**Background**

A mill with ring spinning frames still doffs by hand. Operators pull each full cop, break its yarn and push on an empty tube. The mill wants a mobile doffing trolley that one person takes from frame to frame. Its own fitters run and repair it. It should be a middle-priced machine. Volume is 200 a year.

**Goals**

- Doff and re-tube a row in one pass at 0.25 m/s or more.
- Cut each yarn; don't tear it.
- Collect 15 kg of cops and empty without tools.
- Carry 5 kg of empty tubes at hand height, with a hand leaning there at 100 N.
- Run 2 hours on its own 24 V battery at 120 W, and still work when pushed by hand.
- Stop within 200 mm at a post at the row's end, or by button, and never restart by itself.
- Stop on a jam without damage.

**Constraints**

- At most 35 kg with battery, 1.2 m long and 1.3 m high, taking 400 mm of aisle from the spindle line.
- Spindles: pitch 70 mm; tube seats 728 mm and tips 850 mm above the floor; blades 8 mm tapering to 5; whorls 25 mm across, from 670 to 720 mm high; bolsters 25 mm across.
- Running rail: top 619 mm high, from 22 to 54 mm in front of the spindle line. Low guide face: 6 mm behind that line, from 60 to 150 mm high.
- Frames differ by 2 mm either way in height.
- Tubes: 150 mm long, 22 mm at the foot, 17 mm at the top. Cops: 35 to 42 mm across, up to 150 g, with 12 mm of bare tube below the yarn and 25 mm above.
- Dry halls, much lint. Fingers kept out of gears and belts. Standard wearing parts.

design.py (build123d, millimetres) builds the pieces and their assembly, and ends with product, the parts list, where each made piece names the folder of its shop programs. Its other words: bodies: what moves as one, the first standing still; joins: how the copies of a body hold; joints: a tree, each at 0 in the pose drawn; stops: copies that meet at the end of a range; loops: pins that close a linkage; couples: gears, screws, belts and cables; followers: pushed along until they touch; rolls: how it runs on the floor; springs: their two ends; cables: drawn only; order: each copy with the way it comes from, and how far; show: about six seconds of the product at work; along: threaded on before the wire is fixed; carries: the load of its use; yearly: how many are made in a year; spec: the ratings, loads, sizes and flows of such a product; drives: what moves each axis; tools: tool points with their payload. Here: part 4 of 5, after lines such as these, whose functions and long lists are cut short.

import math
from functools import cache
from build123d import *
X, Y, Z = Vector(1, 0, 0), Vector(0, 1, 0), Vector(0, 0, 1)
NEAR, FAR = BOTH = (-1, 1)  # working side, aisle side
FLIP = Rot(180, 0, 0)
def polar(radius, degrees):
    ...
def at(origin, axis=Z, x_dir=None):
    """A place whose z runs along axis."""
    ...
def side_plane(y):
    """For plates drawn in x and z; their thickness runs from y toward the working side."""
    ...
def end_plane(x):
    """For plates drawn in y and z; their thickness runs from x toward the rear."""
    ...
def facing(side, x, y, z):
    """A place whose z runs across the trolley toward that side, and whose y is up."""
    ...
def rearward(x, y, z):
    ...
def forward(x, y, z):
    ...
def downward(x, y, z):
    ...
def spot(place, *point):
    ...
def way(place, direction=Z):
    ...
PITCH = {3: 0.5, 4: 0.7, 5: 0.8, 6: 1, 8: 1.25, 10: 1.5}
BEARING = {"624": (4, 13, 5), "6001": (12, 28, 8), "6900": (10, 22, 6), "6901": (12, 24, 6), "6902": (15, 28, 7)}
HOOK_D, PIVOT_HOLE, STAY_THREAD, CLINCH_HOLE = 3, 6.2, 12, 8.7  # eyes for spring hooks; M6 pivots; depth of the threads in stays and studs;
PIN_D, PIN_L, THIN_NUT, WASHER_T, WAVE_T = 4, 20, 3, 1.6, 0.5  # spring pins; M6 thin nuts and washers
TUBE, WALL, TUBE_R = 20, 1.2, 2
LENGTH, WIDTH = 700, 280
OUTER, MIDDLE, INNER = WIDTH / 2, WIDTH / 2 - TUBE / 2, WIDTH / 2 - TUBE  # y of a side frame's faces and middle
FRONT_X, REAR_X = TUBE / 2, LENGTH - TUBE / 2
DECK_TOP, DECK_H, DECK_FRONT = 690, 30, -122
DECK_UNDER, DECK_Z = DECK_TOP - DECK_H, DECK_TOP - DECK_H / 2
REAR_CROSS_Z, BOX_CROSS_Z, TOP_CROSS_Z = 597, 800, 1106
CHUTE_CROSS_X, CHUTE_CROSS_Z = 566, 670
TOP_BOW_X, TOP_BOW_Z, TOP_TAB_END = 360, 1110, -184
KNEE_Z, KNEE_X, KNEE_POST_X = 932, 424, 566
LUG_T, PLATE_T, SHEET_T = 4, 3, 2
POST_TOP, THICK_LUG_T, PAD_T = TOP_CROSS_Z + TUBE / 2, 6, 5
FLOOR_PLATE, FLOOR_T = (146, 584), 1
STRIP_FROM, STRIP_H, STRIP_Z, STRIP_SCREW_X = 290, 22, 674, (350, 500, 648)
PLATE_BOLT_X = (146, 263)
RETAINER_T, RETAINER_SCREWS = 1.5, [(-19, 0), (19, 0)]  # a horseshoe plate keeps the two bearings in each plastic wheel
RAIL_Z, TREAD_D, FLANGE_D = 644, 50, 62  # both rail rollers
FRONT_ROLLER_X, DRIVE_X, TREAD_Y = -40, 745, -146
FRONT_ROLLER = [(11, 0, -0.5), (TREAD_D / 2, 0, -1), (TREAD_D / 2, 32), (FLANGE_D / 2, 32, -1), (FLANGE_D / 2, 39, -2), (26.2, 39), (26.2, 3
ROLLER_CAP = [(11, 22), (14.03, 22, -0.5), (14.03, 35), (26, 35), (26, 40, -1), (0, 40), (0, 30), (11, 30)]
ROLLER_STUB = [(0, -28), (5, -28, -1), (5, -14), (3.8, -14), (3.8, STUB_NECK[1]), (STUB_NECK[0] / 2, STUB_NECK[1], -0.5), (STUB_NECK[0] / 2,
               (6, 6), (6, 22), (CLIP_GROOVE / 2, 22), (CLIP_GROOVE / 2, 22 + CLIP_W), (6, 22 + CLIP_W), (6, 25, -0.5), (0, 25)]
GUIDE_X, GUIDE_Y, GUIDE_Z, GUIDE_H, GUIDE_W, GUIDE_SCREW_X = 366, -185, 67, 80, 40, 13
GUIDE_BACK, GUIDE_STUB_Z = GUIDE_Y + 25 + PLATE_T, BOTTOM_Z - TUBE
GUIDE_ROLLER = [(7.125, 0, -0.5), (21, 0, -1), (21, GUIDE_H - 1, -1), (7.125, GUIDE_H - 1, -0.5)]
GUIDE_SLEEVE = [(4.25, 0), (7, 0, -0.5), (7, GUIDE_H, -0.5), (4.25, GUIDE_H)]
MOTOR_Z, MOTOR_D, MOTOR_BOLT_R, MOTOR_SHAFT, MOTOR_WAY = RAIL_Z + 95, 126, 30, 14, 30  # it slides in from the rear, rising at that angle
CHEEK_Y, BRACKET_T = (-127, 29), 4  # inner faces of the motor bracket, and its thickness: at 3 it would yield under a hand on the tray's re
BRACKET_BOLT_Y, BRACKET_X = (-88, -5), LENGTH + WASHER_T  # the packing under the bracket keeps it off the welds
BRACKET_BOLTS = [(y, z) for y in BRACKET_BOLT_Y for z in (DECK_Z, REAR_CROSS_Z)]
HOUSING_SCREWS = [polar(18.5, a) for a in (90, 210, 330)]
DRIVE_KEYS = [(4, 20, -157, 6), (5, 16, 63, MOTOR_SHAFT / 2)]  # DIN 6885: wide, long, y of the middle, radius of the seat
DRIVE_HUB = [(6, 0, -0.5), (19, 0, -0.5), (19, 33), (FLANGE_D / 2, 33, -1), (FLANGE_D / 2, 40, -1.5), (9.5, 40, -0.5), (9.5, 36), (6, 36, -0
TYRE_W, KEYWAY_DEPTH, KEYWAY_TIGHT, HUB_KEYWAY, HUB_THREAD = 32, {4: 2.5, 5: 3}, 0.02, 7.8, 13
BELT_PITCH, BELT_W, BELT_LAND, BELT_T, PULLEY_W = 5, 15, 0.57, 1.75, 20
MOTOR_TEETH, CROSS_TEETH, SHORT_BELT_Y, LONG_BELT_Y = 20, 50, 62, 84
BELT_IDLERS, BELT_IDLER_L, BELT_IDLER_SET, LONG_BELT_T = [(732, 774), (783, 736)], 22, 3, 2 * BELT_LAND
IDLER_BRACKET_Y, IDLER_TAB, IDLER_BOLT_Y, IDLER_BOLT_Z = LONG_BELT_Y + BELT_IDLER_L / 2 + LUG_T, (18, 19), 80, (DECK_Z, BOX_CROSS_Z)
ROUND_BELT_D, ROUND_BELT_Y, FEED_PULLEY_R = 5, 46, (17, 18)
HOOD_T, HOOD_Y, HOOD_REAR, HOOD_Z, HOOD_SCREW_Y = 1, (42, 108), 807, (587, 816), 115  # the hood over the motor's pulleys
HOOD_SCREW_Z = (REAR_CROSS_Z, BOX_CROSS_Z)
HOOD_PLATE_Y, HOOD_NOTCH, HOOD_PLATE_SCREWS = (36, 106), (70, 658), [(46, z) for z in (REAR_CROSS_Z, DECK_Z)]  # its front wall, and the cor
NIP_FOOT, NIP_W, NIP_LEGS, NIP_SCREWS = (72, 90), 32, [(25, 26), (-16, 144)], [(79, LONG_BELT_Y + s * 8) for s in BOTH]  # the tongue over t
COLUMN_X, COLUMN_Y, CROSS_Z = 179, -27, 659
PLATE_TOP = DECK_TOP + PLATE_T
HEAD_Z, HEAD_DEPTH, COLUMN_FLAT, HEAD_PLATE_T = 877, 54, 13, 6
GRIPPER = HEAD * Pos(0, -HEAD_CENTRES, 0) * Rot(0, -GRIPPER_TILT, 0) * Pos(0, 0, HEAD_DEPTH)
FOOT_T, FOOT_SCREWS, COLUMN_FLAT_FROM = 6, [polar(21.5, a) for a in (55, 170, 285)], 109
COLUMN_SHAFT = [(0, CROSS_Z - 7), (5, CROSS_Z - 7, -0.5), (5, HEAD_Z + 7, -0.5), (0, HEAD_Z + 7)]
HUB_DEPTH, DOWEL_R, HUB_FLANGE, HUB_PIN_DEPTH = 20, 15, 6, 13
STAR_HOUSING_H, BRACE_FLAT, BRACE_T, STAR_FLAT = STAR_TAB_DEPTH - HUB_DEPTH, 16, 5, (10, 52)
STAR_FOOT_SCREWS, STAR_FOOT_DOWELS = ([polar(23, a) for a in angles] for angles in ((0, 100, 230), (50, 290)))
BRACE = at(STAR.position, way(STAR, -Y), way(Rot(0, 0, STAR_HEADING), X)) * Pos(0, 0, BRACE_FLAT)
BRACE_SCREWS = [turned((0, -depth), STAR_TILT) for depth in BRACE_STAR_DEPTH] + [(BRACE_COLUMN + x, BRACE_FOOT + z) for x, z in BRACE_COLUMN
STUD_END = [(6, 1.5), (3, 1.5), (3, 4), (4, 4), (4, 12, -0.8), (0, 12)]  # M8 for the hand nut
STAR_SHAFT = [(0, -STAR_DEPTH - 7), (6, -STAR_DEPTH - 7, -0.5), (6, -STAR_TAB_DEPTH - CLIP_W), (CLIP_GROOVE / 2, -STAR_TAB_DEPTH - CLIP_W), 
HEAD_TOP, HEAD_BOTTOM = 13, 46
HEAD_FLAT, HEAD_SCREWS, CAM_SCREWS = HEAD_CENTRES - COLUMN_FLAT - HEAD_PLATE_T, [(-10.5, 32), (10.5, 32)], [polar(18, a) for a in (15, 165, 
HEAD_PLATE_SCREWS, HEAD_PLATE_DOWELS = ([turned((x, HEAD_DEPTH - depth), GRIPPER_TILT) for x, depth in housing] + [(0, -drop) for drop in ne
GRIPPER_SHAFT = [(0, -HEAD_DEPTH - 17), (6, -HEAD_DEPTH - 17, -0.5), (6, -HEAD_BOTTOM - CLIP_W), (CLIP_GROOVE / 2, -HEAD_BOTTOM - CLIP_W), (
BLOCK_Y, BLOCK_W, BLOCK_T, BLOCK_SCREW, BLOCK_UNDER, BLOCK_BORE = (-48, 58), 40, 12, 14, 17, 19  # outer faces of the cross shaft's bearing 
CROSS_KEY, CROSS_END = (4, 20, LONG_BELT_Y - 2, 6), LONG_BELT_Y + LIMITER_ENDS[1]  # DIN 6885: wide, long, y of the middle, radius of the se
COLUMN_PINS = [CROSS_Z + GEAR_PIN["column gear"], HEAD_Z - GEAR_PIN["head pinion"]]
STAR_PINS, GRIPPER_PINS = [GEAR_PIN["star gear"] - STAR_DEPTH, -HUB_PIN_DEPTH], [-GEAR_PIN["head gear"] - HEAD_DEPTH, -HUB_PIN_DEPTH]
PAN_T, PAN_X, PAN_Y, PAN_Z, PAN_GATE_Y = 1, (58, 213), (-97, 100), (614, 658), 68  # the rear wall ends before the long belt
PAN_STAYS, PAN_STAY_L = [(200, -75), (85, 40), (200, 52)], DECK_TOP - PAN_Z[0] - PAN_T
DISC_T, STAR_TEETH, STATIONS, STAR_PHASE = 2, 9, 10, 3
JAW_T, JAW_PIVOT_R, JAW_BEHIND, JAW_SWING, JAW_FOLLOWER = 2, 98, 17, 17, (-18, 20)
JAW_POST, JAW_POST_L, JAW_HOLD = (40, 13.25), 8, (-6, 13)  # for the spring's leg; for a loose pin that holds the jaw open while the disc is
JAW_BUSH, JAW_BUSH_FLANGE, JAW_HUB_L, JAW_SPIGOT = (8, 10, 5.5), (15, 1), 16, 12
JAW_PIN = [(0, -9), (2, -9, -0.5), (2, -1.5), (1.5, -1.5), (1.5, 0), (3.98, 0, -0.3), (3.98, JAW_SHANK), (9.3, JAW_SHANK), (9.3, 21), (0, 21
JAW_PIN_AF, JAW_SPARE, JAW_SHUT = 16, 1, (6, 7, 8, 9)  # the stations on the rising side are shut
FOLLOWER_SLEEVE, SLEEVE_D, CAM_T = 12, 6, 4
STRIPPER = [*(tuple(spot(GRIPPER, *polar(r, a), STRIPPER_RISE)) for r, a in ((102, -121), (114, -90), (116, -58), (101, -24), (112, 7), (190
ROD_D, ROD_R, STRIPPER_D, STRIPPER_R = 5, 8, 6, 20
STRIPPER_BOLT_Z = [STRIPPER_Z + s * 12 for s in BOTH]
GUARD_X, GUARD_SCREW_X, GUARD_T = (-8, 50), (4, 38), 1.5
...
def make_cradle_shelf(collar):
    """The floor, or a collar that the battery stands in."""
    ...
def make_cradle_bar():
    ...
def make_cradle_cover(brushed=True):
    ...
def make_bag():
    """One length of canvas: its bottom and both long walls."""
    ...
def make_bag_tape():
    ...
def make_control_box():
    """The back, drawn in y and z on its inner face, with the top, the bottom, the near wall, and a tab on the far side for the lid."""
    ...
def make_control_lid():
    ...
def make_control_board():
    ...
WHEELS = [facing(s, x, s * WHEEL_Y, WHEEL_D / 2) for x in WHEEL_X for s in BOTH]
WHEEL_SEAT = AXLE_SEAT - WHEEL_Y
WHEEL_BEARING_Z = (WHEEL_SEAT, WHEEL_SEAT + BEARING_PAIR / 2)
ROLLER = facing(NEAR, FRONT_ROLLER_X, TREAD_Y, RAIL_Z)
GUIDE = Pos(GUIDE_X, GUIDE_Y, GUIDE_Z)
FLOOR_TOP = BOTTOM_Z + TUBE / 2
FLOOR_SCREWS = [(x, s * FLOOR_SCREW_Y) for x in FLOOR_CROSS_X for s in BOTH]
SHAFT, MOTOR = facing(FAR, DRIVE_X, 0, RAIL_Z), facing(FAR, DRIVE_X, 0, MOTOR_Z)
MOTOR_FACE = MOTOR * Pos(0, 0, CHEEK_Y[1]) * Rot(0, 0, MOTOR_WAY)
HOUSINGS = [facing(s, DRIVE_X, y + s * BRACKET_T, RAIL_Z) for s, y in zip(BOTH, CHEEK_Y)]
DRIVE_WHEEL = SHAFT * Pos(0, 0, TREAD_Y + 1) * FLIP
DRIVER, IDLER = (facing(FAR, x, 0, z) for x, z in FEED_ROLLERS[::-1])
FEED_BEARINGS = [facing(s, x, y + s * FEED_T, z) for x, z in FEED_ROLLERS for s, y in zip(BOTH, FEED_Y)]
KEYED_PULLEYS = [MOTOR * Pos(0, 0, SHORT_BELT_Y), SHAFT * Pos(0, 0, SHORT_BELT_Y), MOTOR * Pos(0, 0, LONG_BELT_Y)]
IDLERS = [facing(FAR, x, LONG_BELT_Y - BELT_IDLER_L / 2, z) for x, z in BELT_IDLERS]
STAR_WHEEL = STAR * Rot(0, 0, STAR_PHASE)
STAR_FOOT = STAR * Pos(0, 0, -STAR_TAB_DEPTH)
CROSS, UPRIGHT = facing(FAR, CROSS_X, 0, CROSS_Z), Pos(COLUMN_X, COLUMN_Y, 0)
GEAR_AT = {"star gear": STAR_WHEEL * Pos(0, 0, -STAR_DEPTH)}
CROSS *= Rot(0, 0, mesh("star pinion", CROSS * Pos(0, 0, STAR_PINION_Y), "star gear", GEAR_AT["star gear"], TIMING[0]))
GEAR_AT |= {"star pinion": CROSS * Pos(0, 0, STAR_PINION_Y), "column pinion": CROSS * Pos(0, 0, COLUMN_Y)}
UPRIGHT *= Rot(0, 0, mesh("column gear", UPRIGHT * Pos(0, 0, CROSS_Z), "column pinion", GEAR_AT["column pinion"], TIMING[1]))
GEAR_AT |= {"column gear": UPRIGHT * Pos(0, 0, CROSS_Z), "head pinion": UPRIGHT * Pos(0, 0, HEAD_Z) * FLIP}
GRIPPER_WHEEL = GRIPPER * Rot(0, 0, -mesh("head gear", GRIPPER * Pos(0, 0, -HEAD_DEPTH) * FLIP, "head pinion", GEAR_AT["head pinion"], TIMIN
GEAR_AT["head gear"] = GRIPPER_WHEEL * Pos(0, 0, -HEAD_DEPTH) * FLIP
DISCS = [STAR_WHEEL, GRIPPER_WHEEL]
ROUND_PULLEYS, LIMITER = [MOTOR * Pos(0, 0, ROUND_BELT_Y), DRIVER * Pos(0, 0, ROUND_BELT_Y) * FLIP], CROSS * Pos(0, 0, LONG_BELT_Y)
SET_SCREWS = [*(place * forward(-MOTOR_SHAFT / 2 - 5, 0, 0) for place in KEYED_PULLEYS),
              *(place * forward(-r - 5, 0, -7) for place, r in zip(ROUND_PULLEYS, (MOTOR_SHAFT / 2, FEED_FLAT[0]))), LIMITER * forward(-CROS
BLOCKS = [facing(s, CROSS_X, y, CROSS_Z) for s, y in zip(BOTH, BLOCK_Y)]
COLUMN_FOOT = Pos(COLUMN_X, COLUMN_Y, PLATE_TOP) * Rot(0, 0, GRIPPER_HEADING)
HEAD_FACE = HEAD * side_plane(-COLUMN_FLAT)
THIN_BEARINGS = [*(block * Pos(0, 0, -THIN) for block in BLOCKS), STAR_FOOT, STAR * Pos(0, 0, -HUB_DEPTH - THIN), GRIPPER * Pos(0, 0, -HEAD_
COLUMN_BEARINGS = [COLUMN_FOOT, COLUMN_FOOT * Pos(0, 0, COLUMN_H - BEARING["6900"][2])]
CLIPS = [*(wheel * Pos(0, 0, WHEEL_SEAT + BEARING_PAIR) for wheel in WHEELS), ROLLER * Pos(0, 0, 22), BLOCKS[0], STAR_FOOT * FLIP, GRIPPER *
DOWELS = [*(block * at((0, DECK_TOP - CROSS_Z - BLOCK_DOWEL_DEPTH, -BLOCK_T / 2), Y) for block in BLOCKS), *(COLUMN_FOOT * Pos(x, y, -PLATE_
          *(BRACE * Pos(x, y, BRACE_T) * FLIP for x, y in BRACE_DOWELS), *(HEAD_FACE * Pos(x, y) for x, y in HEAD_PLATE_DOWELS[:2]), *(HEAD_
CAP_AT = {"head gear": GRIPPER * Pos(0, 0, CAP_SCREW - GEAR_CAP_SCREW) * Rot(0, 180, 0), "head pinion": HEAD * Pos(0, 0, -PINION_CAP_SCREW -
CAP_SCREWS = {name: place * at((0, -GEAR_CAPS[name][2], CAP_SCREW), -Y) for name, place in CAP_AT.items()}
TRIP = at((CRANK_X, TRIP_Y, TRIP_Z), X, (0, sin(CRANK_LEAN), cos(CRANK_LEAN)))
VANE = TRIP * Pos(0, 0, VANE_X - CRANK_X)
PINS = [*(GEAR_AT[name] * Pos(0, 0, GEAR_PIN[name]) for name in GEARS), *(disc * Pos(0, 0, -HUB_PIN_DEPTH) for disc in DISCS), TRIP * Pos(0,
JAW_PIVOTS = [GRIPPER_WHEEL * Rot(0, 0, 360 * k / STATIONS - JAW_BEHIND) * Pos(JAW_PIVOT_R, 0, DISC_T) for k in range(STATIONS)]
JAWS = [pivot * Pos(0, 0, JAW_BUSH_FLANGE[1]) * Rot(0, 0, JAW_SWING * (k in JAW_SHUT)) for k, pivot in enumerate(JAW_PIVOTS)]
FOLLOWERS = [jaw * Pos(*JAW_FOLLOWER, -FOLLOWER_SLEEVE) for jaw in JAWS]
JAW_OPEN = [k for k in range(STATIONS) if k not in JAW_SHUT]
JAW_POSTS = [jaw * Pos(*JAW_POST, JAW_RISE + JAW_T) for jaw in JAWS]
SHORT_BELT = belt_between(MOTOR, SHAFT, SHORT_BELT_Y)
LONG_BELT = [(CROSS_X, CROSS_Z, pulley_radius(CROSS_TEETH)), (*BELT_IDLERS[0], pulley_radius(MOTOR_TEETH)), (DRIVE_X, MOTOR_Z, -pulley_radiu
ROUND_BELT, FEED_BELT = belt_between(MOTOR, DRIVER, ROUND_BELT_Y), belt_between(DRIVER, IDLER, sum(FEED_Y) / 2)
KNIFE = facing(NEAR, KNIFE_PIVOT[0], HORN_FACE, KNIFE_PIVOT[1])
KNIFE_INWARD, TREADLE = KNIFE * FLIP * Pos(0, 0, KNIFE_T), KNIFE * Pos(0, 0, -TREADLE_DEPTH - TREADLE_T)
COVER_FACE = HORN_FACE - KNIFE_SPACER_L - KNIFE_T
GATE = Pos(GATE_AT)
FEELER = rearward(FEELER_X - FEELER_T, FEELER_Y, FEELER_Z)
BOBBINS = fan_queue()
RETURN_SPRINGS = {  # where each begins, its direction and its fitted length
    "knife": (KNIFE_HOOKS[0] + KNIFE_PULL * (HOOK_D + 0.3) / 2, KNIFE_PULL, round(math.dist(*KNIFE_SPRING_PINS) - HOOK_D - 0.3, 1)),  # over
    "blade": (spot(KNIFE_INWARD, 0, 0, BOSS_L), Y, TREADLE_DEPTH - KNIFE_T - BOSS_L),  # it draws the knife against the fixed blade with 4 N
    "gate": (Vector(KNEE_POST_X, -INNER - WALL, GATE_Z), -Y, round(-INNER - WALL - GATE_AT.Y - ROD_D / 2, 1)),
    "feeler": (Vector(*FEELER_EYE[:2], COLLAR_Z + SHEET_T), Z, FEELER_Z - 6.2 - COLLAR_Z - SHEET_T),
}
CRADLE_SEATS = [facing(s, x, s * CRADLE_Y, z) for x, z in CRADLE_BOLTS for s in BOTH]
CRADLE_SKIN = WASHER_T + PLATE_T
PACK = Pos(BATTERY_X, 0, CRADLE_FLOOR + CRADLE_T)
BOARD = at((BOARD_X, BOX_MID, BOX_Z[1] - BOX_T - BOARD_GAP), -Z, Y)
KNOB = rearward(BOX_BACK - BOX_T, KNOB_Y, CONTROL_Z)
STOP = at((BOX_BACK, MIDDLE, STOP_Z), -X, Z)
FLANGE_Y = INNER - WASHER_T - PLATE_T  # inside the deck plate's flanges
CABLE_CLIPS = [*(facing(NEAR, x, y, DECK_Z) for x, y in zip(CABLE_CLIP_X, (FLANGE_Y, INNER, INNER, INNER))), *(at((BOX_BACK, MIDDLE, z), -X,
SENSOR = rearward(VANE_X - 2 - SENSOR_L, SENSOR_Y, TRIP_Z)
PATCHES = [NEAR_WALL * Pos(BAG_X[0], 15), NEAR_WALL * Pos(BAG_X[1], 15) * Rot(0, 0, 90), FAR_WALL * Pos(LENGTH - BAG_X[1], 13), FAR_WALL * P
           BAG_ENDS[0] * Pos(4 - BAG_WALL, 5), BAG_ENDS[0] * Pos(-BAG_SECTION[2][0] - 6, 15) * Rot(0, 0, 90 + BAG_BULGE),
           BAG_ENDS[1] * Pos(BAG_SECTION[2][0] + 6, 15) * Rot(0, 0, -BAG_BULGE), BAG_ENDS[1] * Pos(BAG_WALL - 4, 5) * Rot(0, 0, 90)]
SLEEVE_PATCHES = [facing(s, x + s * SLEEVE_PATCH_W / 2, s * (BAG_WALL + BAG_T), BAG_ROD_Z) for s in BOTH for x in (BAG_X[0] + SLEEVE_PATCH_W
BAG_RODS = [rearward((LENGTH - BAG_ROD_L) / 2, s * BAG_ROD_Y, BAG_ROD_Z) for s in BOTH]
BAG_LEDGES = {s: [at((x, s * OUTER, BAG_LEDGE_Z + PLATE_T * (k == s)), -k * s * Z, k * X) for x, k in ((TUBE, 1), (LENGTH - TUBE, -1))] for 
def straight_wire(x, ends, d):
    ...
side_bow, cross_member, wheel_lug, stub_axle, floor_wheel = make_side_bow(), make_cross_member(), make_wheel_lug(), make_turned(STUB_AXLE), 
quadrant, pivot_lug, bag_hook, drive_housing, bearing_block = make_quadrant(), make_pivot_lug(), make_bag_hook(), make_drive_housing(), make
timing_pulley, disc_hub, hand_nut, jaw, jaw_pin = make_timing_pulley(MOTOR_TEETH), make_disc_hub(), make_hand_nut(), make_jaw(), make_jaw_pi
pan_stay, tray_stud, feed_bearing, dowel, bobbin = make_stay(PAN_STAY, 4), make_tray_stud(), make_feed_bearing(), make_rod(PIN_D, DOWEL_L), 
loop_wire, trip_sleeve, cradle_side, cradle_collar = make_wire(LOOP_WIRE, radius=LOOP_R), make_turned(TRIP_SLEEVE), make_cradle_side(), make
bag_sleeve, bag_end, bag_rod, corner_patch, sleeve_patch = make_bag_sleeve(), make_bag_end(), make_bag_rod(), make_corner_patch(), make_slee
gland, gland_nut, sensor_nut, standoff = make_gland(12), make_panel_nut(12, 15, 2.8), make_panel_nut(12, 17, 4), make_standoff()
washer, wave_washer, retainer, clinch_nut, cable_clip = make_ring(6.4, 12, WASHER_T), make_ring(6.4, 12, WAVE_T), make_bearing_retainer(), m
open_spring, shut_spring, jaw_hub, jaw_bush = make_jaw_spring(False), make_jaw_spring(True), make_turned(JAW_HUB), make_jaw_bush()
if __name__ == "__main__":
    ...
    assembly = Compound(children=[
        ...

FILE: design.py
        side_plane(THICK_LUG_T - OUTER) * make_knife_lug(),  # Knife lug-1
        side_plane(THICK_LUG_T - OUTER) * make_feed_lug(),  # Feed lug-1
        end_plane(TRIP_LUG_X[0]) * make_front_trip_lug(),  # Front trip lug-1
        end_plane(TRIP_LUG_X[1]) * make_rear_trip_lug(),  # Rear trip lug-1

        *[side_plane(y) * quadrant for y in (-CRADLE_Y - WASHER_T, CRADLE_Y + CRADLE_SKIN)],  # Quadrant
        *[side_plane(y) * pivot_lug for y in (-CRADLE_Y - WASHER_T, CRADLE_Y + CRADLE_SKIN)],  # Pivot lug
        *[place * make_near_bag_ledge() for place in BAG_LEDGES[NEAR]],  # Near bag ledge
        *[place * make_far_bag_ledge() for place in BAG_LEDGES[FAR]],  # Far bag ledge
        *[rearward(x, s * BAG_ROD_Y, BAG_ROD_Z) * bag_hook for s in BOTH for x in (BAG_HOOK_X, LENGTH - BAG_HOOK_X - PLATE_T)],  # Bag hook

        *[wheel * floor_wheel for wheel in WHEELS],  # Floor wheel
        *[wheel * Pos(0, 0, z) * make_inner_ring("6001") for wheel in WHEELS for z in WHEEL_BEARING_Z],  # Wheel bearing inner
        *[wheel * Pos(0, 0, z) * make_outer_ring("6001") for wheel in WHEELS for z in WHEEL_BEARING_Z],  # Wheel bearing outer
        *[wheel * Pos(0, 0, WHEEL_SEAT - RETAINER_T) * retainer for wheel in WHEELS],  # Bearing retainer
        *[wheel * Pos(x, y, WHEEL_SEAT - RETAINER_T) * FLIP * make_tapping_screw(2.9, 9.5) for wheel in WHEELS for x, y in RETAINER_SCREWS],  # Retainer screw
        *[place * make_circlip() for place in CLIPS],  # Circlip
        ROLLER * make_roller_stub(),  # Roller stub-1
        ROLLER * make_turned(FRONT_ROLLER),  # Front roller-1
        ROLLER * make_turned(ROLLER_CAP),  # Roller cap-1
        *[ROLLER * Pos(0, 0, z) * make_inner_ring("6001") for z in (6, 14)],  # Roller bearing inner
        *[ROLLER * Pos(0, 0, z) * make_outer_ring("6001") for z in (6, 14)],  # Roller bearing outer
        facing(FAR, FRONT_ROLLER_X, THICK_LUG_T - OUTER, RAIL_Z) * make_ring(10.5, 20, 2),  # Roller washer-1
        facing(FAR, FRONT_ROLLER_X, THICK_LUG_T - OUTER + 2, RAIL_Z) * make_nut(10, True),  # Roller nut-1
        facing(NEAR, GUIDE_X, GUIDE_BACK, 0) * make_guide_bracket(),  # Guide bracket-1
        *[facing(NEAR, GUIDE_X + s * GUIDE_SCREW_X, GUIDE_BACK - PLATE_T, GUIDE_STUB_Z) * make_button_screw(5, 8) for s in BOTH],  # Guide screw
        GUIDE * make_turned(GUIDE_SLEEVE),  # Guide sleeve-1
        GUIDE * Pos(0, 0, 0.5) * make_turned(GUIDE_ROLLER),  # Guide roller-1
        GUIDE * Pos(0, 0, -PLATE_T) * FLIP * make_hexagon_bolt(8, 100),  # Guide bolt-1
        GUIDE * Pos(0, 0, GUIDE_H + PLATE_T) * make_nut(8, True),  # Guide nut-1
        *[Pos(top) * make_tube_plug() for top in ((REAR_X, MIDDLE, POST_TOP), (DECK_FRONT + TUBE / 2, FEELER_Y, FEELER_POST_TOP))],  # Tube plug
        Pos(0, 0, FLOOR_TOP) * make_floor_plate(),  # Floor plate-1
        *[Pos(x, y, FLOOR_TOP + FLOOR_T) * make_button_screw(4, 30) for x, y in FLOOR_SCREWS],  # Floor screw
        *[downward(x, y, FLOOR_TOP - TUBE) * make_nut(4, True) for x, y in FLOOR_SCREWS],  # Floor nut
        side_plane(-OUTER) * make_rubbing_strip(),  # Rubbing strip-1
        *[facing(NEAR, x, -OUTER - PLATE_T, STRIP_Z) * make_button_screw(4, 30) for x in STRIP_SCREW_X],  # Strip screw
        *[facing(FAR, x, CHUTE_T * (x < CHUTE_REAR) - INNER, STRIP_Z) * make_nut(4, True) for x in STRIP_SCREW_X],  # Strip nut
        Pos(0, 0, DECK_TOP) * make_star_guard(),  # Star guard-1
        *[Pos(x, -MIDDLE - 3, DECK_TOP + GUARD_T) * make_tapping_screw(4.2, 9.5) for x in GUARD_SCREW_X],  # Guard screw

        *[rearward(LENGTH, y, z) * washer for y, z in BRACKET_BOLTS],  # Bracket packing
        end_plane(BRACKET_X) * make_motor_bracket(),  # Motor bracket-1
        *[rearward(BRACKET_X + BRACKET_T, y, z) * make_cap_screw(6, 35) for y, z in BRACKET_BOLTS],  # Bracket bolt
        *[forward(BOX_BACK, y, z) * make_nut(6, True) for y, z in BRACKET_BOLTS],  # Bracket nut
        *[place * drive_housing for place in HOUSINGS],  # Drive housing
        *[place * make_inner_ring("6902") for place in HOUSINGS],  # Drive bearing inner
        *[place * make_outer_ring("6902") for place in HOUSINGS],  # Drive bearing outer
        *[place * Pos(x, y, -BRACKET_T) * FLIP * make_button_screw(4, 12) for place in HOUSINGS for x, y in HOUSING_SCREWS],  # Housing screw
        SHAFT * make_drive_shaft(),  # Drive shaft-1
        SHAFT * key_seat(*DRIVE_KEYS[0]).location * make_key(*DRIVE_KEYS[0][:2]),  # Hub key-1
        SHAFT * key_seat(*DRIVE_KEYS[1]).location * make_key(*DRIVE_KEYS[1][:2]),  # Pulley key-1
        DRIVE_WHEEL * make_drive_hub(),  # Drive hub-1
        DRIVE_WHEEL * Pos(0, 0, 1) * make_ring(2 * DRIVE_HUB[1][0], TREAD_D, TYRE_W),  # Drive tyre-1
        DRIVE_WHEEL * Pos(0, 0, DRIVE_HUB[-1][1]) * make_ring(6.4, 18, WASHER_T),  # Hub washer-1
        DRIVE_WHEEL * Pos(0, 0, DRIVE_HUB[-1][1] + WASHER_T) * make_button_screw(6, 12),  # Hub screw-1
        MOTOR_FACE * make_motor_case(),  # Motor case-1
        MOTOR_FACE * make_motor_cover(),  # Motor cover-1
        MOTOR * Pos(0, 0, CHEEK_Y[1]) * make_motor_output(),  # Motor output-1
        *[MOTOR_FACE * Pos(*polar(MOTOR_BOLT_R, a), BRACKET_T) * make_cap_screw(6, 12) for a in range(45, 360, 90)],  # Motor screw
        *[place * timing_pulley for place in KEYED_PULLEYS[:2]],  # Timing pulley
        ROUND_PULLEYS[0] * make_round_pulley(FEED_PULLEY_R[0], MOTOR_SHAFT),  # Small feed pulley-1
        ROUND_PULLEYS[1] * make_round_pulley(FEED_PULLEY_R[1], 10),  # Large feed pulley-1
        KEYED_PULLEYS[2] * timing_pulley,  # Small wheel pulley-1
        LIMITER * make_limiter_pulley(),  # Large wheel pulley-1
        CROSS * key_seat(*CROSS_KEY).location * make_key(*CROSS_KEY[:2]),  # Limiter key-1
        *[place * make_set_screw(4, 5) for place in SET_SCREWS],  # Set screw
        SHORT_BELT[0] * make_flat_belt(wheel_pair(pulley_radius(MOTOR_TEETH), pulley_radius(MOTOR_TEETH), SHORT_BELT[1]), BELT_W, BELT_T),  # Short belt-1
        side_plane(LONG_BELT_Y) * make_flat_belt(LONG_BELT, BELT_W, LONG_BELT_T),  # Long belt-1
        side_plane(IDLER_BRACKET_Y) * make_idler_bracket(),  # Idler bracket-1
        *[rearward(LENGTH + LUG_T, IDLER_BOLT_Y, z) * make_button_screw(5, 35) for z in IDLER_BOLT_Z],  # Idler bracket bolt
        *[forward(BOX_BACK, IDLER_BOLT_Y, z) * make_nut(5, True) for z in IDLER_BOLT_Z],  # Idler bracket nut
        *[place * make_ring(8.1, 14, BELT_IDLER_L) for place in IDLERS],  # Belt idler sleeve
        *[place * Pos(0, 0, BELT_IDLER_L / 2) * make_belt_idler() for place in IDLERS],  # Belt idler
        *[place * Pos(0, 0, BELT_IDLER_L + LUG_T + WASHER_T) * make_button_screw(8, 40) for place in IDLERS],  # Idler bolt
        *[place * Pos(0, 0, BELT_IDLER_L + LUG_T) * make_ring(8.4, 16, WASHER_T) for place in IDLERS],  # Idler washer
        *[place * FLIP * make_nut(8, True) for place in IDLERS],  # Idler nut
        ROUND_BELT[0] * make_round_belt(ROUND_BELT[1]),  # Round belt-1
        side_plane(HOOD_Y[1]) * make_pulley_hood(),  # Pulley hood-1
        *[rearward(LENGTH + HOOD_T, HOOD_SCREW_Y, z) * make_tapping_screw(4.2, 9.5) for z in HOOD_SCREW_Z],  # Hood screw
        end_plane(LENGTH) * make_hood_plate(),  # Hood plate-1
        *[rearward(LENGTH + HOOD_T, y, z) * make_tapping_screw(4.2, 9.5) for y, z in HOOD_PLATE_SCREWS],  # Hood plate screw
        Pos(0, 0, PLATE_TOP) * make_nip_guard(),  # Nip guard-1
        *[Pos(x, y, PLATE_TOP + GUARD_T) * make_button_screw(4, 10) for x, y in NIP_SCREWS],  # Nip guard screw

        Pos(0, 0, DECK_TOP) * make_deck_plate(),  # Deck plate-1
        *[facing(-s, x, s * FLANGE_Y, DECK_Z) * clinch_nut for x in PLATE_BOLT_X for s in BOTH],  # Deck nut
        *[facing(-s, x, s * INNER, DECK_Z) * washer for x in PLATE_BOLT_X for s in BOTH],  # Deck packing
        *[facing(s, x, s * OUTER, DECK_Z) * washer for x in PLATE_BOLT_X for s in BOTH],  # Deck washer
        *[facing(s, x, s * (OUTER + WASHER_T), DECK_Z) * make_cap_screw(6, 30) for x in PLATE_BOLT_X for s in BOTH],  # Deck bolt
        *[block * bearing_block for block in BLOCKS],  # Bearing block
        *[block * at((k * BLOCK_SCREW, PLATE_TOP - CROSS_Z, -BLOCK_T / 2), Y) * make_button_screw(5, 12) for block in BLOCKS for k in BOTH],  # Block screw
        *[place * make_inner_ring("6901") for place in THIN_BEARINGS],  # Shaft bearing inner
        *[place * make_outer_ring("6901") for place in THIN_BEARINGS],  # Shaft bearing outer
        CROSS * make_cross_shaft(),  # Cross shaft-1
        GEAR_AT["star pinion"] * make_gear("star pinion"),  # Star pinion-1
        GEAR_AT["star gear"] * make_gear("star gear"),  # Star gear-1
        GEAR_AT["column pinion"] * make_gear("column pinion"),  # Column pinion-1
        GEAR_AT["column gear"] * make_gear("column gear"),  # Column gear-1
        GEAR_AT["head pinion"] * make_gear("head pinion"),  # Head pinion-1
        GEAR_AT["head gear"] * make_gear("head gear"),  # Head gear-1
        *[place * Rot(90, 0, 0) * make_spring_pin(PIN_D, PIN_L) for place in PINS],  # Spring pin
        STAR_FOOT * make_star_housing(),  # Star housing-1
        *[STAR_FOOT * Pos(x, y, FOOT_T) * make_button_screw(5, 16) for x, y in STAR_FOOT_SCREWS],  # Star foot screw
        *[STAR_FOOT * Pos(x, y, -PLATE_T) * FLIP * make_nut(5, True) for x, y in STAR_FOOT_SCREWS],  # Star foot nut
        STAR_WHEEL * make_pinned(STAR_SHAFT, STAR_PINS),  # Star shaft-1
        COLUMN_FOOT * make_column(),  # Column-1
        *[COLUMN_FOOT * Pos(x, y, FOOT_T) * make_button_screw(5, 16) for x, y in FOOT_SCREWS],  # Column foot screw
        *[COLUMN_FOOT * Pos(x, y, -PLATE_T) * FLIP * make_nut(5, True) for x, y in FOOT_SCREWS],  # Column foot nut
        *[place * make_inner_ring("6900") for place in COLUMN_BEARINGS],  # Column bearing inner
        *[place * make_outer_ring("6900") for place in COLUMN_BEARINGS],  # Column bearing outer
        UPRIGHT * make_pinned(COLUMN_SHAFT, COLUMN_PINS),  # Column shaft-1
        BRACE * make_brace(),  # Brace-1
        *[BRACE * Pos(x, y, BRACE_T) * make_button_screw(5, 12) for x, y in BRACE_SCREWS],  # Brace screw
        HEAD_FACE * make_head_plate(),  # Head plate-1
        *[HEAD_FACE * Pos(x, y) * FLIP * make_button_screw(5, 16) for x, y in HEAD_PLATE_SCREWS[:2]],  # Head screw
        *[HEAD_FACE * Pos(x, y, HEAD_PLATE_T) * make_button_screw(5, 12) for x, y in HEAD_PLATE_SCREWS[2:]],  # Neck screw
        GRIPPER * make_head_housing(),  # Head housing-1
        *[place * dowel for place in DOWELS],  # Dowel
        CAP_AT["head gear"] * make_gear_cap("head gear"),  # Head gear cap-1
        CAP_AT["head pinion"] * make_gear_cap("head pinion"),  # Head pinion cap-1
        CAP_SCREWS["head gear"] * make_button_screw(4, 12),  # Gear cap screw-1
        CAP_SCREWS["head pinion"] * make_button_screw(4, 10),  # Pinion cap screw-1
        Pos(0, 0, PAN_Z[0]) * make_gear_pan(),  # Gear pan-1
        *[Pos(x, y, PAN_Z[0] + PAN_T) * pan_stay for x, y in PAN_STAYS],  # Pan stay
        *[Pos(x, y, PLATE_TOP) * make_button_screw(4, 10) for x, y in PAN_STAYS],  # Stay screw
        *[downward(x, y, PAN_Z[0]) * make_button_screw(4, 10) for x, y in PAN_STAYS],  # Pan screw
        GRIPPER * Pos(0, 0, -HEAD_TOP) * make_jaw_cam(),  # Jaw cam-1
        *[GRIPPER * Pos(x, y, CAM_T - HEAD_TOP) * make_button_screw(4, 10) for x, y in CAM_SCREWS],  # Cam screw
        GRIPPER_WHEEL * make_pinned(GRIPPER_SHAFT, GRIPPER_PINS),  # Gripper shaft-1
        *[disc * disc_hub for disc in DISCS],  # Disc hub
        *[disc * Pos(DOWEL_R, 0, -6.1) * make_rod(4, 8) for disc in DISCS],  # Disc dowel
        STAR_WHEEL * make_star_disc(),  # Star disc-1
        GRIPPER_WHEEL * make_gripper_disc(),  # Gripper disc-1
        *[disc * Pos(0, 0, DISC_T) * hand_nut for disc in DISCS],  # Hand nut
        *[disc * Pos(0, 0, DISC_T) * FLIP * make_insert() for disc in DISCS],  # Hand nut insert
        *[place * jaw for place in JAWS],  # Jaw
        *[place * jaw_hub for place in JAWS],  # Jaw hub
        *[place * end * jaw_bush for place in JAWS for end in (FLIP, Pos(0, 0, JAW_HUB_L))],  # Jaw bush
        *[place * jaw_pin for place in JAW_PIVOTS],  # Jaw pin
        *[place * Pos(0, 0, -DISC_T) * FLIP * make_nut(4, True) for place in JAW_PIVOTS],  # Jaw nut
        *[place * Pos(0, 0, FOLLOWER_SLEEVE + JAW_T) * make_button_screw(4, 25) for place in FOLLOWERS],  # Follower screw
        *[place * make_ring(4.2, SLEEVE_D, FOLLOWER_SLEEVE) for place in FOLLOWERS],  # Follower sleeve
        *[place * FLIP * make_inner_ring("624") for place in FOLLOWERS],  # Follower bearing inner
        *[place * FLIP * make_outer_ring("624") for place in FOLLOWERS],  # Follower bearing outer
        *[place * FLIP * Pos(0, 0, BEARING["624"][2]) * make_nut(4, True) for place in FOLLOWERS],  # Follower nut
        *[place * make_ring(4.2, SLEEVE_D, JAW_POST_L) for place in JAW_POSTS],  # Jaw post
        *[place * Pos(0, 0, JAW_POST_L) * make_button_screw(4, 16) for place in JAW_POSTS],  # Post screw
        *[place * Pos(0, 0, -JAW_T) * FLIP * make_nut(4) for place in JAW_POSTS],  # Post nut
        *[JAW_PIVOTS[k] * open_spring for k in JAW_OPEN],  # Open jaw spring
        *[JAW_PIVOTS[k] * shut_spring for k in JAW_SHUT],  # Shut jaw spring
        Pos() * make_wire(STRIPPER, STRIPPER_D, STRIPPER_R),  # Stripper wire-1
        end_plane(TOP_BOW_X - TUBE / 2 - LUG_T) * make_stripper_foot(),  # Stripper foot-1
        *[forward(TOP_BOW_X - TUBE / 2 - LUG_T, MIDDLE, z) * make_button_screw(5, 35) for z in STRIPPER_BOLT_Z],  # Stripper bolt
        *[rearward(TOP_BOW_X + TUBE / 2, MIDDLE, z) * make_nut(5, True) for z in STRIPPER_BOLT_Z],  # Stripper nut

        side_plane(CHUTE_T - INNER) * make_chute_wall(NEAR),  # Near chute wall-1
        side_plane(CHUTE_FAR) * make_chute_wall(FAR),  # Far chute wall-1
        *[forward(CHUTE_REAR - CHUTE_T, y, CHUTE_CROSS_Z) * make_button_screw(4, 30) for y in CHUTE_SCREW_Y],  # Chute screw
        *[rearward(CHUTE_REAR + TUBE, y, CHUTE_CROSS_Z) * make_nut(4, True) for y in CHUTE_SCREW_Y],  # Chute nut
        facing(FAR, 0, HORN_FACE, 0) * make_yarn_blade(),  # Yarn blade-1
        side_plane(-OUTER) * make_knife_bracket(),  # Knife bracket-1
        *[facing(NEAR, x, HORN_Y, z) * washer for x, z in KNIFE_SCREWS],  # Knife bracket washer
        *[facing(NEAR, x, HORN_Y - WASHER_T, z) * make_button_screw(6, 12) for x, z in KNIFE_SCREWS],  # Knife bracket screw
        side_plane(HORN_Y) * make_horn_plate(),  # Horn plate-1
        side_plane(HORN_Y + SHIELD_T) * make_knife_shield(),  # Knife shield-1
        facing(NEAR, SHIELD_SCREW[0], HORN_FACE, SHIELD_SCREW[1]) * make_button_screw(4, 10),  # Shield screw-1
        facing(NEAR, KNIFE_BUFFER[0], HORN_FACE, KNIFE_BUFFER[1]) * make_ring(4.2, BUFFER_D, 5),  # Knife buffer-1
        facing(NEAR, KNIFE_BUFFER[0], HORN_FACE - 5, KNIFE_BUFFER[1]) * make_button_screw(4, 16),  # Buffer screw-1
        *[facing(FAR, x, HORN_Y + SHIELD_T, z) * make_nut(4, True) for x, z in (SHIELD_SCREW, KNIFE_BUFFER)],  # Shield nut
        KNIFE * make_knife(),  # Knife-1
        KNIFE * make_knife_hub(),  # Knife hub-1
        facing(NEAR, KNIFE_SPRING_PINS[1][0], HORN_FACE - 4.2, KNIFE_SPRING_PINS[1][1]) * make_spring_pin(HOOK_D, 8),  # Knife spring pin-1
        facing(NEAR, KNIFE_SPRING_PINS[0][0], -OUTER - 7, KNIFE_SPRING_PINS[0][1]) * make_spring_pin(HOOK_D, 14),  # Bracket spring pin-1
        KNIFE_INWARD * make_turned(KNIFE_BOSS),  # Knife boss-1
        KNIFE_INWARD * Pos(0, 0, BOSS_L - KNIFE_BUSH[2]) * make_ring(KNIFE_BUSH[0] + 0.02, *KNIFE_BUSH[1:]),  # Knife bush-1
        at(*RETURN_SPRINGS["blade"][:2]) * make_spring("blade", RETURN_SPRINGS["blade"][2]),  # Blade spring-1

        TREADLE * make_treadle(),  # Treadle-1
        TREADLE * FLIP * make_ring(5.3, 10, 1),  # Treadle washer-1
        TREADLE * FLIP * Pos(0, 0, 1) * make_nut(5, True),  # Treadle nut-1
        *[facing(NEAR, x, HORN_FACE, z) * make_ring(4.2, 8, KNIFE_SPACER_L) for x, z in KNIFE_SPACERS],  # Knife spacer
        at(*RETURN_SPRINGS["knife"][:2]) * make_spring("knife", RETURN_SPRINGS["knife"][2]),  # Knife spring-1
        side_plane(COVER_FACE + KNIFE_T) * make_knife_cover(),  # Knife cover-1
        *[facing(NEAR, x, COVER_FACE, z) * make_button_screw(4, 25) for x, z in KNIFE_SPACERS],  # Knife cover screw
        *[facing(FAR, x, -OUTER, z) * make_nut(4, True) for x, z in KNIFE_SPACERS],  # Knife cover nut
        GATE * Pos(0, 0, 0.1) * make_gate_hub(),  # Gate hub-1
        GATE * Pos(0, 0, 0.1) * make_wire(GATE_ROD, ROD_D, ROD_R),  # Gate rod-1
        GATE * Pos(0, 0, 0.1) * make_wire(GATE_FEELER, GATE_WIRE_D),  # Gate feeler-1
        facing(FAR, KNEE_POST_X, GATE_AT.Y + ROD_D / 2, GATE_Z) * make_rod(GATE_WIRE_D, GATE_PIN_L),  # Gate spring pin-1
        GATE * make_shoulder_screw(6, 20, 5, 9.5),  # Gate pivot-1
        GATE * Pos(0, 0, -PLATE_T) * FLIP * make_nut(5, True),  # Gate pivot nut-1
        at(*RETURN_SPRINGS["gate"][:2]) * make_spring("gate", RETURN_SPRINGS["gate"][2]),  # Gate spring-1
        end_plane(FORK_X) * make_gate_fork(),  # Gate fork-1
        *[rearward(FORK_X + SHEET_T, y, z) * make_tapping_screw(2.9, 6.5) for y, z in FORK_SCREWS],  # Fork screw

        side_plane(FEED_Y[0]) * make_feed_plate(NEAR),  # Near feed plate-1
        side_plane(FEED_Y[1] + FEED_T) * make_feed_plate(FAR),  # Far feed plate-1
        *[rearward(LENGTH, y, TOP_CROSS_Z) * make_button_screw(5, 30) for y in FEED_BOLT_Y],  # Feed bolt
        *[forward(BOX_BACK - FEED_T, y, TOP_CROSS_Z) * make_nut(5, True) for y in FEED_BOLT_Y],  # Feed nut
        facing(NEAR, FEED_FOOT[0], -OUTER, FEED_FOOT[1]) * make_ring(5.3, 10, -OUTER - FEED_Y[0]),  # Feed spacer-1
        facing(NEAR, FEED_FOOT[0], FEED_Y[0] - FEED_T, FEED_FOOT[1]) * make_button_screw(5, 25),  # Feed foot screw-1
        DRIVER * make_feed_driver(),  # Feed driver-1
        IDLER * make_turned(FEED_IDLER),  # Feed idler-1
        *[place * feed_bearing for place in FEED_BEARINGS],  # Feed bearing
        *[place * Pos(x, y, FEED_BEARING[-1][1]) * make_button_screw(3, 10) for place in FEED_BEARINGS for x, y in FEED_BEARING_SCREWS],  # Feed bearing screw
        FEED_BELT[0] * make_feed_belt(FEED_BELT[1]),  # Feed belt-1
        facing(FAR, LOOP_BAR_AT[0], FEED_Y[0], LOOP_BAR_AT[1]) * make_stay(LOOP_BAR, 4),  # Loop bar-1
        *[facing(s, LOOP_BAR_AT[0], y + s * FEED_T, LOOP_BAR_AT[1]) * make_button_screw(4, 10) for s, y in zip(BOTH, FEED_Y)],  # Loop bar screw
        *[facing(NEAR, FEED_ROLLERS[0][0], y, FEED_ROLLERS[0][1]) * loop_wire for y in LOOP_Y],  # Loop wire
        side_plane(FEED_Y[0] - FEED_T - WIRE_D / 2) * make_wire(GUARD_WIRE, radius=GUARD_WIRE_R),  # Guard wire-1
        Pos() * make_wire(TIP_WIRE),  # Tipping wire-1
        FAN * end_plane(FAN_W / 2) * make_fan_wall(),  # Fan wall-1
        FAN * at((FAN_W / 2, *FAN_FLOOR[0]), -Y, -X) * make_fan_floor(),  # Fan floor-1
        FAN * end_plane(-FAN_W / 2 - FAN_T) * make_fan_cheek(),  # Fan cheek-1
        at((BOX_BACK - fan_post_length(FAN_BOLT_Z[0]), -MIDDLE, FAN_BOLT_Z[0]), X, Z) * make_fan_post(FAN_BOLT_Z[0]),  # Lower fan post-1
        at((BOX_BACK - fan_post_length(FAN_BOLT_Z[1]), -MIDDLE, FAN_BOLT_Z[1]), X, Z) * make_fan_post(FAN_BOLT_Z[1]),  # Upper fan post-1
        *[rearward(LENGTH, -MIDDLE, z) * make_button_screw(5, 30) for z in FAN_BOLT_Z],  # Fan bolt
        FAN * Pos(TIP_RAIL_X, 0, 0) * make_wire(TIP_RAIL, TIP_RAIL_D),  # Tip rail-1
        FAN * Pos(TIP_RAIL_X, 0, 0) * make_wire(FAN_WIRE),  # Fan wire-1
        FAN * straight_wire(-FAN_W / 2 - FAN_T - WIRE_D / 2, SIDE_ROD, WIRE_D),  # Side rod-1
        FAN * straight_wire(TIP_RAIL_X - (TIP_RAIL_D + WHISKER_D) / 2, WHISKER, WHISKER_D),  # Whisker-1
        *[FAN * Pos((FAN_W - BOBBIN_D[0]) / 2, y, z) * Rot(lean, BOBBIN_TAPER, 0) * bobbin for y, z, lean in BOBBINS],  # Empty tube
        Pos(0, 0, LOWER_TRAY_Z) * make_tray(False),  # Lower tray-1
        Pos(0, 0, UPPER_TRAY_Z) * make_tray(True),  # Upper tray-1
        *[Pos(x, y, LOWER_TRAY_Z + TRAY_T) * tray_stud for x, y in STUDS],  # Tray stud
        *[downward(x, y, LOWER_TRAY_Z - (TUBE if (x, y) == STUDS[1] else LUG_T)) * make_nut(8, True) for x, y in STUDS],  # Stud nut
        *[Pos(x, y, UPPER_TRAY_Z + TRAY_T) * make_ring(6.4, 18, WASHER_T) for x, y in STUDS],  # Tray washer
        *[Pos(x, y, UPPER_TRAY_Z + TRAY_T + WASHER_T) * make_button_screw(6, 12) for x, y in STUDS],  # Tray screw

        FEELER * make_feeler_lever(),  # Feeler lever-1
        FEELER * Pos(0, 0, -FEELER_T) * make_feeler_blade(),  # Feeler blade-1
        *[forward(FEELER_X - 2 * FEELER_T, FEELER_Y + BLADE_Y, z) * make_button_screw(4, 10) for z in FEELER_SCREW_Z],  # Blade screw
        *[rearward(FEELER_X, FEELER_Y + BLADE_Y, z) * make_nut(4, True) for z in FEELER_SCREW_Z],  # Blade nut
        forward(FEELER_X - FEELER_T - 0.1, FEELER_Y, FEELER_Z) * make_button_screw(6, 35),  # Feeler pivot-1
        forward(DECK_FRONT, FEELER_Y, FEELER_Z) * make_nut(6, high=THIN_NUT),  # Feeler thin nut-1
        rearward(DECK_FRONT + TUBE, FEELER_Y, FEELER_Z) * make_nut(6, True),  # Feeler nut-1
        rearward(DECK_FRONT + TUBE - 13, FEELER_Y, FEELER_Z - FEELER_STOP_R) * make_spring_pin(PIN_D, 26),  # Feeler stop pin-1
        at(*RETURN_SPRINGS["feeler"][:2]) * make_spring("feeler", RETURN_SPRINGS["feeler"][2]),  # Feeler spring-1
        Pos() * make_wire(LINK, LINK_D),  # Feeler link-1
        rearward(FEELER_X + 0.2, *LINK[0][1:]) * make_push_on_washer(),  # Link retainer-1
        *[at((CRANK_X + CRANK_T / 2 + s * (CRANK_T / 2 + 0.3), *CRANK_PIN), s * X, Y) * make_nut(5, True) for s in BOTH],  # Link nut
        TRIP * make_trip_shaft(),  # Trip shaft-1
        TRIP * make_trip_crank(),  # Trip crank-1
        VANE * make_trip_vane(),  # Trip vane-1
        *[place * trip_sleeve for place in (TRIP * Pos(0, 0, CRANK_T), VANE * FLIP)],  # Trip sleeve
        SENSOR * make_rod(12, SENSOR_L),  # Limit switch-1
        *[at((x, SENSOR_Y, TRIP_Z), s * X, Z) * sensor_nut for s, x in zip(BOTH, (TRIP_LUG_X[1], TRIP_LUG_X[1] + LUG_T))],  # Limit switch nut

        *[side_plane(y) * cradle_side for y in (CRADLE_T - CRADLE_Y, CRADLE_Y)],  # Cradle side
        Pos(0, 0, CRADLE_FLOOR) * make_cradle_shelf(False),  # Cradle floor-1
        *[Pos(0, 0, z) * cradle_collar for z in CRADLE_COLLAR_Z],  # Cradle collar
        end_plane(CRADLE_FRONT) * make_cradle_bar(),  # Cradle bar-1
        Pos(CRADLE_HANDLE_AT) * Rot(0, -CRADLE_HANDLE_LEAN, 0) * make_wire(CRADLE_HANDLE, CRADLE_HANDLE_D, CRADLE_HANDLE_R),  # Cradle handle-1
        end_plane(CRADLE_FRONT - COVER_T) * make_cradle_cover(),  # Cradle cover-1
        *[forward(CRADLE_FRONT - COVER_T, s * COVER_SCREW_Y, COVER_SCREW_Z) * make_button_screw(4, 10) for s in BOTH],  # Cover screw
        *[rearward(CRADLE_FRONT + CRADLE_T, s * COVER_SCREW_Y, COVER_SCREW_Z) * make_nut(4, True) for s in BOTH],  # Cover nut
        *[seat * washer for seat in CRADLE_SEATS],  # Cradle washer
        *[seat * Pos(0, 0, CRADLE_SKIN) * wave_washer for seat in CRADLE_SEATS],  # Wave washer
        *[seat * Pos(0, 0, CRADLE_SKIN + WAVE_T) * make_button_screw(6, 16) for seat in CRADLE_SEATS],  # Cradle bolt
        *[seat * Pos(0, 0, -CRADLE_T) * FLIP * make_nut(6, True) for seat in CRADLE_SEATS],  # Cradle nut
        PACK * make_battery_case(),  # Battery case-1
        PACK * make_battery_pack(),  # Battery pack-1
        Pos(BAG_X[0], 0, BAG_BOTTOM) * make_bag(),  # Bag-1
        *[facing(-s, x, s * (BAG_WALL + BAG_T), SLEEVE_FOOT) * bag_sleeve for s, x in zip(BOTH, BAG_X[::-1])],  # Bag sleeve
        *[end_plane(x) * bag_end for x in BAG_END_X],  # Bag end
        end_plane(BAG_X[0] - BAG_T) * make_bag_tape(),  # Bag tape-1
        *[place * corner_patch for place in PATCHES],  # Corner patch
        *[place * sleeve_patch for place in SLEEVE_PATCHES],  # Sleeve patch
        *[place * bag_rod for place in BAG_RODS],  # Bag rod
        *[Pos(spot(place, 0, 0, z)) * make_spring_pin(HOOK_D, 16) for place in BAG_RODS for z in (ROD_PIN_IN, BAG_ROD_L - ROD_PIN_IN)],  # Bag rod pin

        end_plane(BOX_BACK - BOX_T) * make_control_box(),  # Control box-1
        end_plane(BOX_BACK - BOX_D) * make_control_lid(),  # Control lid-1
        *[facing(s, x, y, z) * make_tapping_screw(2.9, 6.5) for s, x, y in zip(BOTH, LID_SCREW_X, BOX_Y) for z in LID_SCREW_Z],  # Lid screw
        *[forward(BOX_BACK - BOX_T, y, BOX_CROSS_Z) * make_button_screw(5, 30) for y in BOX_BOLT_Y],  # Box bolt
        *[rearward(LENGTH, y, BOX_CROSS_Z) * make_nut(5, True) for y in BOX_BOLT_Y],  # Box nut
        BOARD * make_control_board(),  # Control board-1
        *[BOARD * Pos(x, y, -BOARD_GAP) * standoff for x, y in BOARD_HOLES],  # Standoff
        *[BOARD * Pos(x, y, BOARD_T) * make_button_screw(3, 6) for x, y in BOARD_HOLES],  # Board screw
        *[BOARD * Pos(x, y, -BOARD_GAP - BOX_T) * FLIP * make_button_screw(3, 6) for x, y in BOARD_HOLES],  # Standoff screw
        *[downward(GLAND_X, y, BOX_Z[0]) * gland for y, size in zip(GLAND_Y, GLAND_THREADS) if size == 12],  # Cable gland
        *[Pos(GLAND_X, y, BOX_Z[0] + BOX_T) * gland_nut for y, size in zip(GLAND_Y, GLAND_THREADS) if size == 12],  # Gland nut
        downward(GLAND_X, GLAND_Y[1], BOX_Z[0]) * make_gland(16),  # Battery gland-1
        Pos(GLAND_X, GLAND_Y[1], BOX_Z[0] + BOX_T) * make_panel_nut(16, 19, 2.8),  # Battery gland nut-1
        rearward(BOX_BACK, BUTTON_Y, CONTROL_Z) * make_start_button(),  # Start button-1
        forward(BOX_BACK - BOX_T, BUTTON_Y, CONTROL_Z) * make_panel_nut(16, 19, 2.5),  # Start button nut-1
        KNOB * make_potentiometer(),  # Speed potentiometer-1
        KNOB * make_rod(6, 20),  # Potentiometer shaft-1
        rearward(BOX_BACK, KNOB_Y, CONTROL_Z) * make_panel_nut(7, 10, 2),  # Potentiometer nut-1
        KNOB * make_speed_knob(),  # Speed knob-1
        STOP * make_stop_station(),  # Stop station-1
        STOP * make_stop_head(),  # Stop button-1
        *[rearward(LENGTH, MIDDLE, z) * make_button_screw(4, 25) for z in STOP_BOLT_Z],  # Stop station screw
        *[place * cable_clip for place in CABLE_CLIPS],  # Cable clip
    ])


# ================================================================ Pieces, joints and the order of assembly

GREEN, DARK, SLATE, BRIGHT, ZINC, BLACK = "#cfe0cc paint", "#2a2a2d paint", "#565c62 paint", "stainless steel", "zinc steel", "black plastic"
STEEL, MILD_SHEET, SHAFT_STEEL, FREE_STEEL, STAINLESS, ALUMINIUM, ACETAL = "mild steel S235", "steel DC01", "steel C45", "free-cutting steel 11SMnPb30", "stainless steel 304", "aluminium 6061-T6", "acetal (POM)"
UP, DOWN, FRONT, REAR, WORK_SIDE, AISLE = Z, -Z, -X, X, -Y, Y


def names(text):
    """Copies from a list such as "Hoop-1, Wheel lug-1..4"."""
    found = []
    for entry in text.split(", "):
        name, numbers = entry.rsplit("-", 1)
        first, _, last = numbers.partition("..")
        found += [f"{name}-{n}" for n in range(int(first), int(last or first) + 1)]
    return found


def made(material, finish, pieces, **more):
    return {name: {"folder": name.lower().replace(" ", "_"), "material": material, "finish": finish, **more} for name in pieces.split(", ")}


def bought(article, pieces, **more):
    plated = {"finish": ZINC} if article.startswith("ISO7380") else {}
    return {name: {"bought": article, **plated, **more} for name in pieces.split(", ")}


def thread(male, d, start, end, pitch=None):
    return {"male": male, "d": d, "pitch": pitch or PITCH[d], "from": list(start), "to": list(end)}


def joined(kind, first, second):
    """Each of the first copies to each of the second."""
    return [[a, b, kind] for a in names(first) for b in names(second)]


def paired(kind, first, second):
    return [[a, b, kind] for a, b in zip(names(first), names(second), strict=True)]


def put(copies, start=None, travel=30, **more):
    listed = [copies] if copies.startswith("@") else names(copies)
    return {"put": listed, **({"from": list(start), "travel": travel} if start else {}), **more}


def led(copies, *moves):
    """Put along several straight moves, given from its place outward."""
    return {**put(copies), "path": [list(move) for move in moves]}


def group(name, *steps):
    return {"group": name, "steps": list(steps)}


def hinge(name, place, on="frame", direction=Z, **more):
    return {"name": name, "type": "hinge", "on": on, "moves": name, "at": list(place.position), "axis": list(way(place, direction)), **more}


def bearing(name, n):
    return f"{name} bearing inner-{n}, {name} bearing outer-{n}"


def pin(n):
    return put(f"Spring pin-{n}", way(PINS[n - 1], Y), 25)


def cable(d, *points):
    return {"d": d, "finish": "black rubber", "through": [[body, list(point), list(Vector(heading).normalized())] for body, point, heading in points]}


def into_box(gland, socket):
    """A cable's last points: up through its gland to its socket on the board."""
    return [("frame", GLANDS[gland], UP), ("frame", GLANDS[gland] + Z * 34, UP), ("frame", PLUGS[socket], UP)]


def coil(copy, start, length, fixed, moving):
    return {"copy": copy, "from": [fixed, list(start.position)], "to": [moving, list(spot(start, 0, 0, length))]}


MOTOR_NAME, BATTERY_NAME = "geared disc motor 24 V 120 W, 30:1, 108 rpm, with freewheel", "lithium bicycle battery 24 V 15 Ah with 20 A fuse, protection board, thermistor and key switch"
STOP_NAME, POT_NAME = "emergency stop station 62 x 62, 32 mm head, 1 NC", "rotary potentiometer 16 mm, 100k linear, shaft 20, M7"
LIMITER_NAME, IDLER_NAME = "friction torque limiter 45, 2 to 10 N m, set to 6, bore 12 with keyway, with an HTD 5M pulley of 50 teeth", "idler pulley HTD 5M, 20 teeth, 15 mm belt, on sealed ball bearings, bore 8"
PIECES = {
    **made(STEEL, GREEN, "Side bow, Top bow, Front cross member, Floor cross member, Rear cross member, Box cross member, Top cross member, Chute cross member, Guide stub, Guide pad"),
    **made(STEEL, GREEN, "Near deck rail, Far deck rail, Front deck end, Rear deck end, Middle rail, Middle post, Near rear post, Far rear post, Knife post, Post cap, Knee post, Knee rail, Slanted post, Feeler post"),
    **made(STEEL, GREEN, "Small sleeve, Medium sleeve, Large sleeve"),
    **made("structural steel S355", GREEN, "Hoop"),
    **made(STEEL, GREEN, "Push handle, Fender, Corner brace, Wheel lug, Stub axle, Rear axle, Roller lug, Ledge, Top tab, Knife lug, Feed lug, Front trip lug, Rear trip lug, Feeler collar, Quadrant, Pivot lug, Near bag ledge, Far bag ledge, Bag hook"),
    **made(STEEL, GREEN, "Cradle side, Cradle floor, Cradle collar, Cradle bar, Cradle handle"),
    **made(MILD_SHEET, SLATE, "Floor plate, Cradle cover"),
    **made(MILD_SHEET, "#e4e4ea paint", "Control box, Control lid"),
    **made(STEEL, "#dcdcd4 paint", "Knife bracket, Knife boss, Feeler lever"),
    **made(STEEL, DARK, "Motor bracket, Idler bracket, Deck plate, Brace, Head plate, Trip shaft, Trip crank, Trip vane"),
    **made(MILD_SHEET, DARK, "Knife shield"),
    **made(MILD_SHEET, "light grey paint", "Nip guard"),
    **made("aluminium 5052-H32", DARK, "Pulley hood, Hood plate"),
    **made("aluminium 5052-H32", "aluminium", "Gear pan, Treadle"),
    **made(STEEL, ZINC, "Star guard, Guide bracket, Bearing retainer"),
    **made(SHAFT_STEEL, ZINC, "Bag rod"),
    **made(SHAFT_STEEL, "blackened steel", "Drive shaft, Star pinion, Star gear, Column pinion, Column gear, Head pinion, Head gear, Jaw cam"),
    **made(SHAFT_STEEL, "blackened steel", "Column shaft, Cross shaft"),
    **made(SHAFT_STEEL, "blackened steel", "Star shaft, Gripper shaft", threads=[thread(True, 8, Z * STUD_END[3][1], Z * STUD_END[-1][1])]),
    **made(FREE_STEEL, ZINC, "Tray stud", threads=[thread(True, 8, Z * TRAY_STUD[2][1], Z * TRAY_STUD[0][1]), thread(False, 6, Z * STUD_H, Z * (STUD_H - STAY_THREAD))]),
    **made(STAINLESS, BRIGHT, "Jaw pin", threads=[thread(True, 4, Z * JAW_PIN[2][1], Z * JAW_PIN[0][1])]),
    **made(FREE_STEEL, ZINC, "Knife hub", threads=[thread(True, 5, Z * KNIFE_HUB[2][1], Z * KNIFE_HUB[0][1])]),
    **made("PA12", BLACK, "Head gear cap, Head pinion cap"),
    **made(FREE_STEEL, ZINC, "Roller stub", threads=[thread(True, 10, Z * ROLLER_STUB[2][1], Z * ROLLER_STUB[0][1])]),
    **made(FREE_STEEL, ZINC, "Guide sleeve, Trip sleeve"),
    **made(ALUMINIUM, "aluminium", "Front roller, Drive hub, Bearing block, Disc hub, Pan stay, Feed driver, Feed idler"),
    **made(ALUMINIUM, DARK, "Roller cap, Drive housing, Star housing, Column, Head housing"),
    **made(ACETAL, "#dedcb8 plastic", "Floor wheel"),
    **made(ACETAL, "#2c2c2e plastic", "Guide roller, Rubbing strip"),
    **made(ACETAL, "white plastic", "Feed bearing, Hand nut"),
    **made(STAINLESS, BRIGHT, "Star disc, Gripper disc, Jaw, Jaw hub, Stripper wire, Stripper foot, Near chute wall, Far chute wall, Horn plate, Knife cover, Gate hub, Gate rod, Gate feeler, Gate spring pin, Gate fork, Feeler blade, Feeler link"),
    **made(STAINLESS, BRIGHT, "Near feed plate, Far feed plate, Loop bar, Loop wire, Guard wire, Tipping wire, Fan wall, Fan floor, Fan cheek, Lower fan post, Upper fan post, Tip rail, Fan wire, Side rod, Whisker"),
    **made("tool steel O1", "blackened steel", "Knife, Yarn blade"),
    **made("spring steel", "steel", "Open jaw spring, Shut jaw spring", flexible=True),  # one part, drawn as it sits in an open and in a shut jaw
    **made("spring steel", "steel", "Knife spring, Blade spring, Gate spring, Feeler spring"),
    **made("ABS", "#1c1c1e plastic", "Lower tray, Upper tray"),
    **made("rubber NBR", "black rubber", "Drive tyre"),
    **made("fabric", "#e6e4e0 cloth", "Bag, Bag sleeve, Bag end, Bag tape"),
    **made("fabric", "#7f8cb2 cloth", "Corner patch, Sleeve patch"),
    **made("FR4", "green plastic", "Control board"),
    **bought("BEARING 6001", "Wheel bearing inner, Wheel bearing outer, Roller bearing inner, Roller bearing outer"),
    **bought("BEARING 6902", "Drive bearing inner, Drive bearing outer"),
    **bought("BEARING 6901", "Shaft bearing inner, Shaft bearing outer"),
    **bought("BEARING 6900", "Column bearing inner, Column bearing outer"),
    **bought("BEARING 624", "Follower bearing inner, Follower bearing outer"),
    **bought("ISO7380 M3x6", "Board screw, Standoff screw"),
    **bought("ISO7380 M3x10", "Feed bearing screw"),
    **bought("ISO7380 M4x10", "Cam screw, Shield screw, Loop bar screw, Blade screw, Cover screw, Nip guard screw, Pinion cap screw, Stay screw, Pan screw"),
    **bought("ISO7380 M4x12", "Housing screw, Gear cap screw"),
    **bought("ISO7380 M4x16", "Buffer screw, Post screw"),
    **bought("ISO7380 M4x25", "Stop station screw, Knife cover screw, Follower screw"),
    **bought("ISO7380 M4x30", "Floor screw, Strip screw, Chute screw"),
    **bought("ISO7380 M5x8", "Guide screw"),
    **bought("ISO7380 M5x12", "Block screw, Brace screw, Neck screw"),
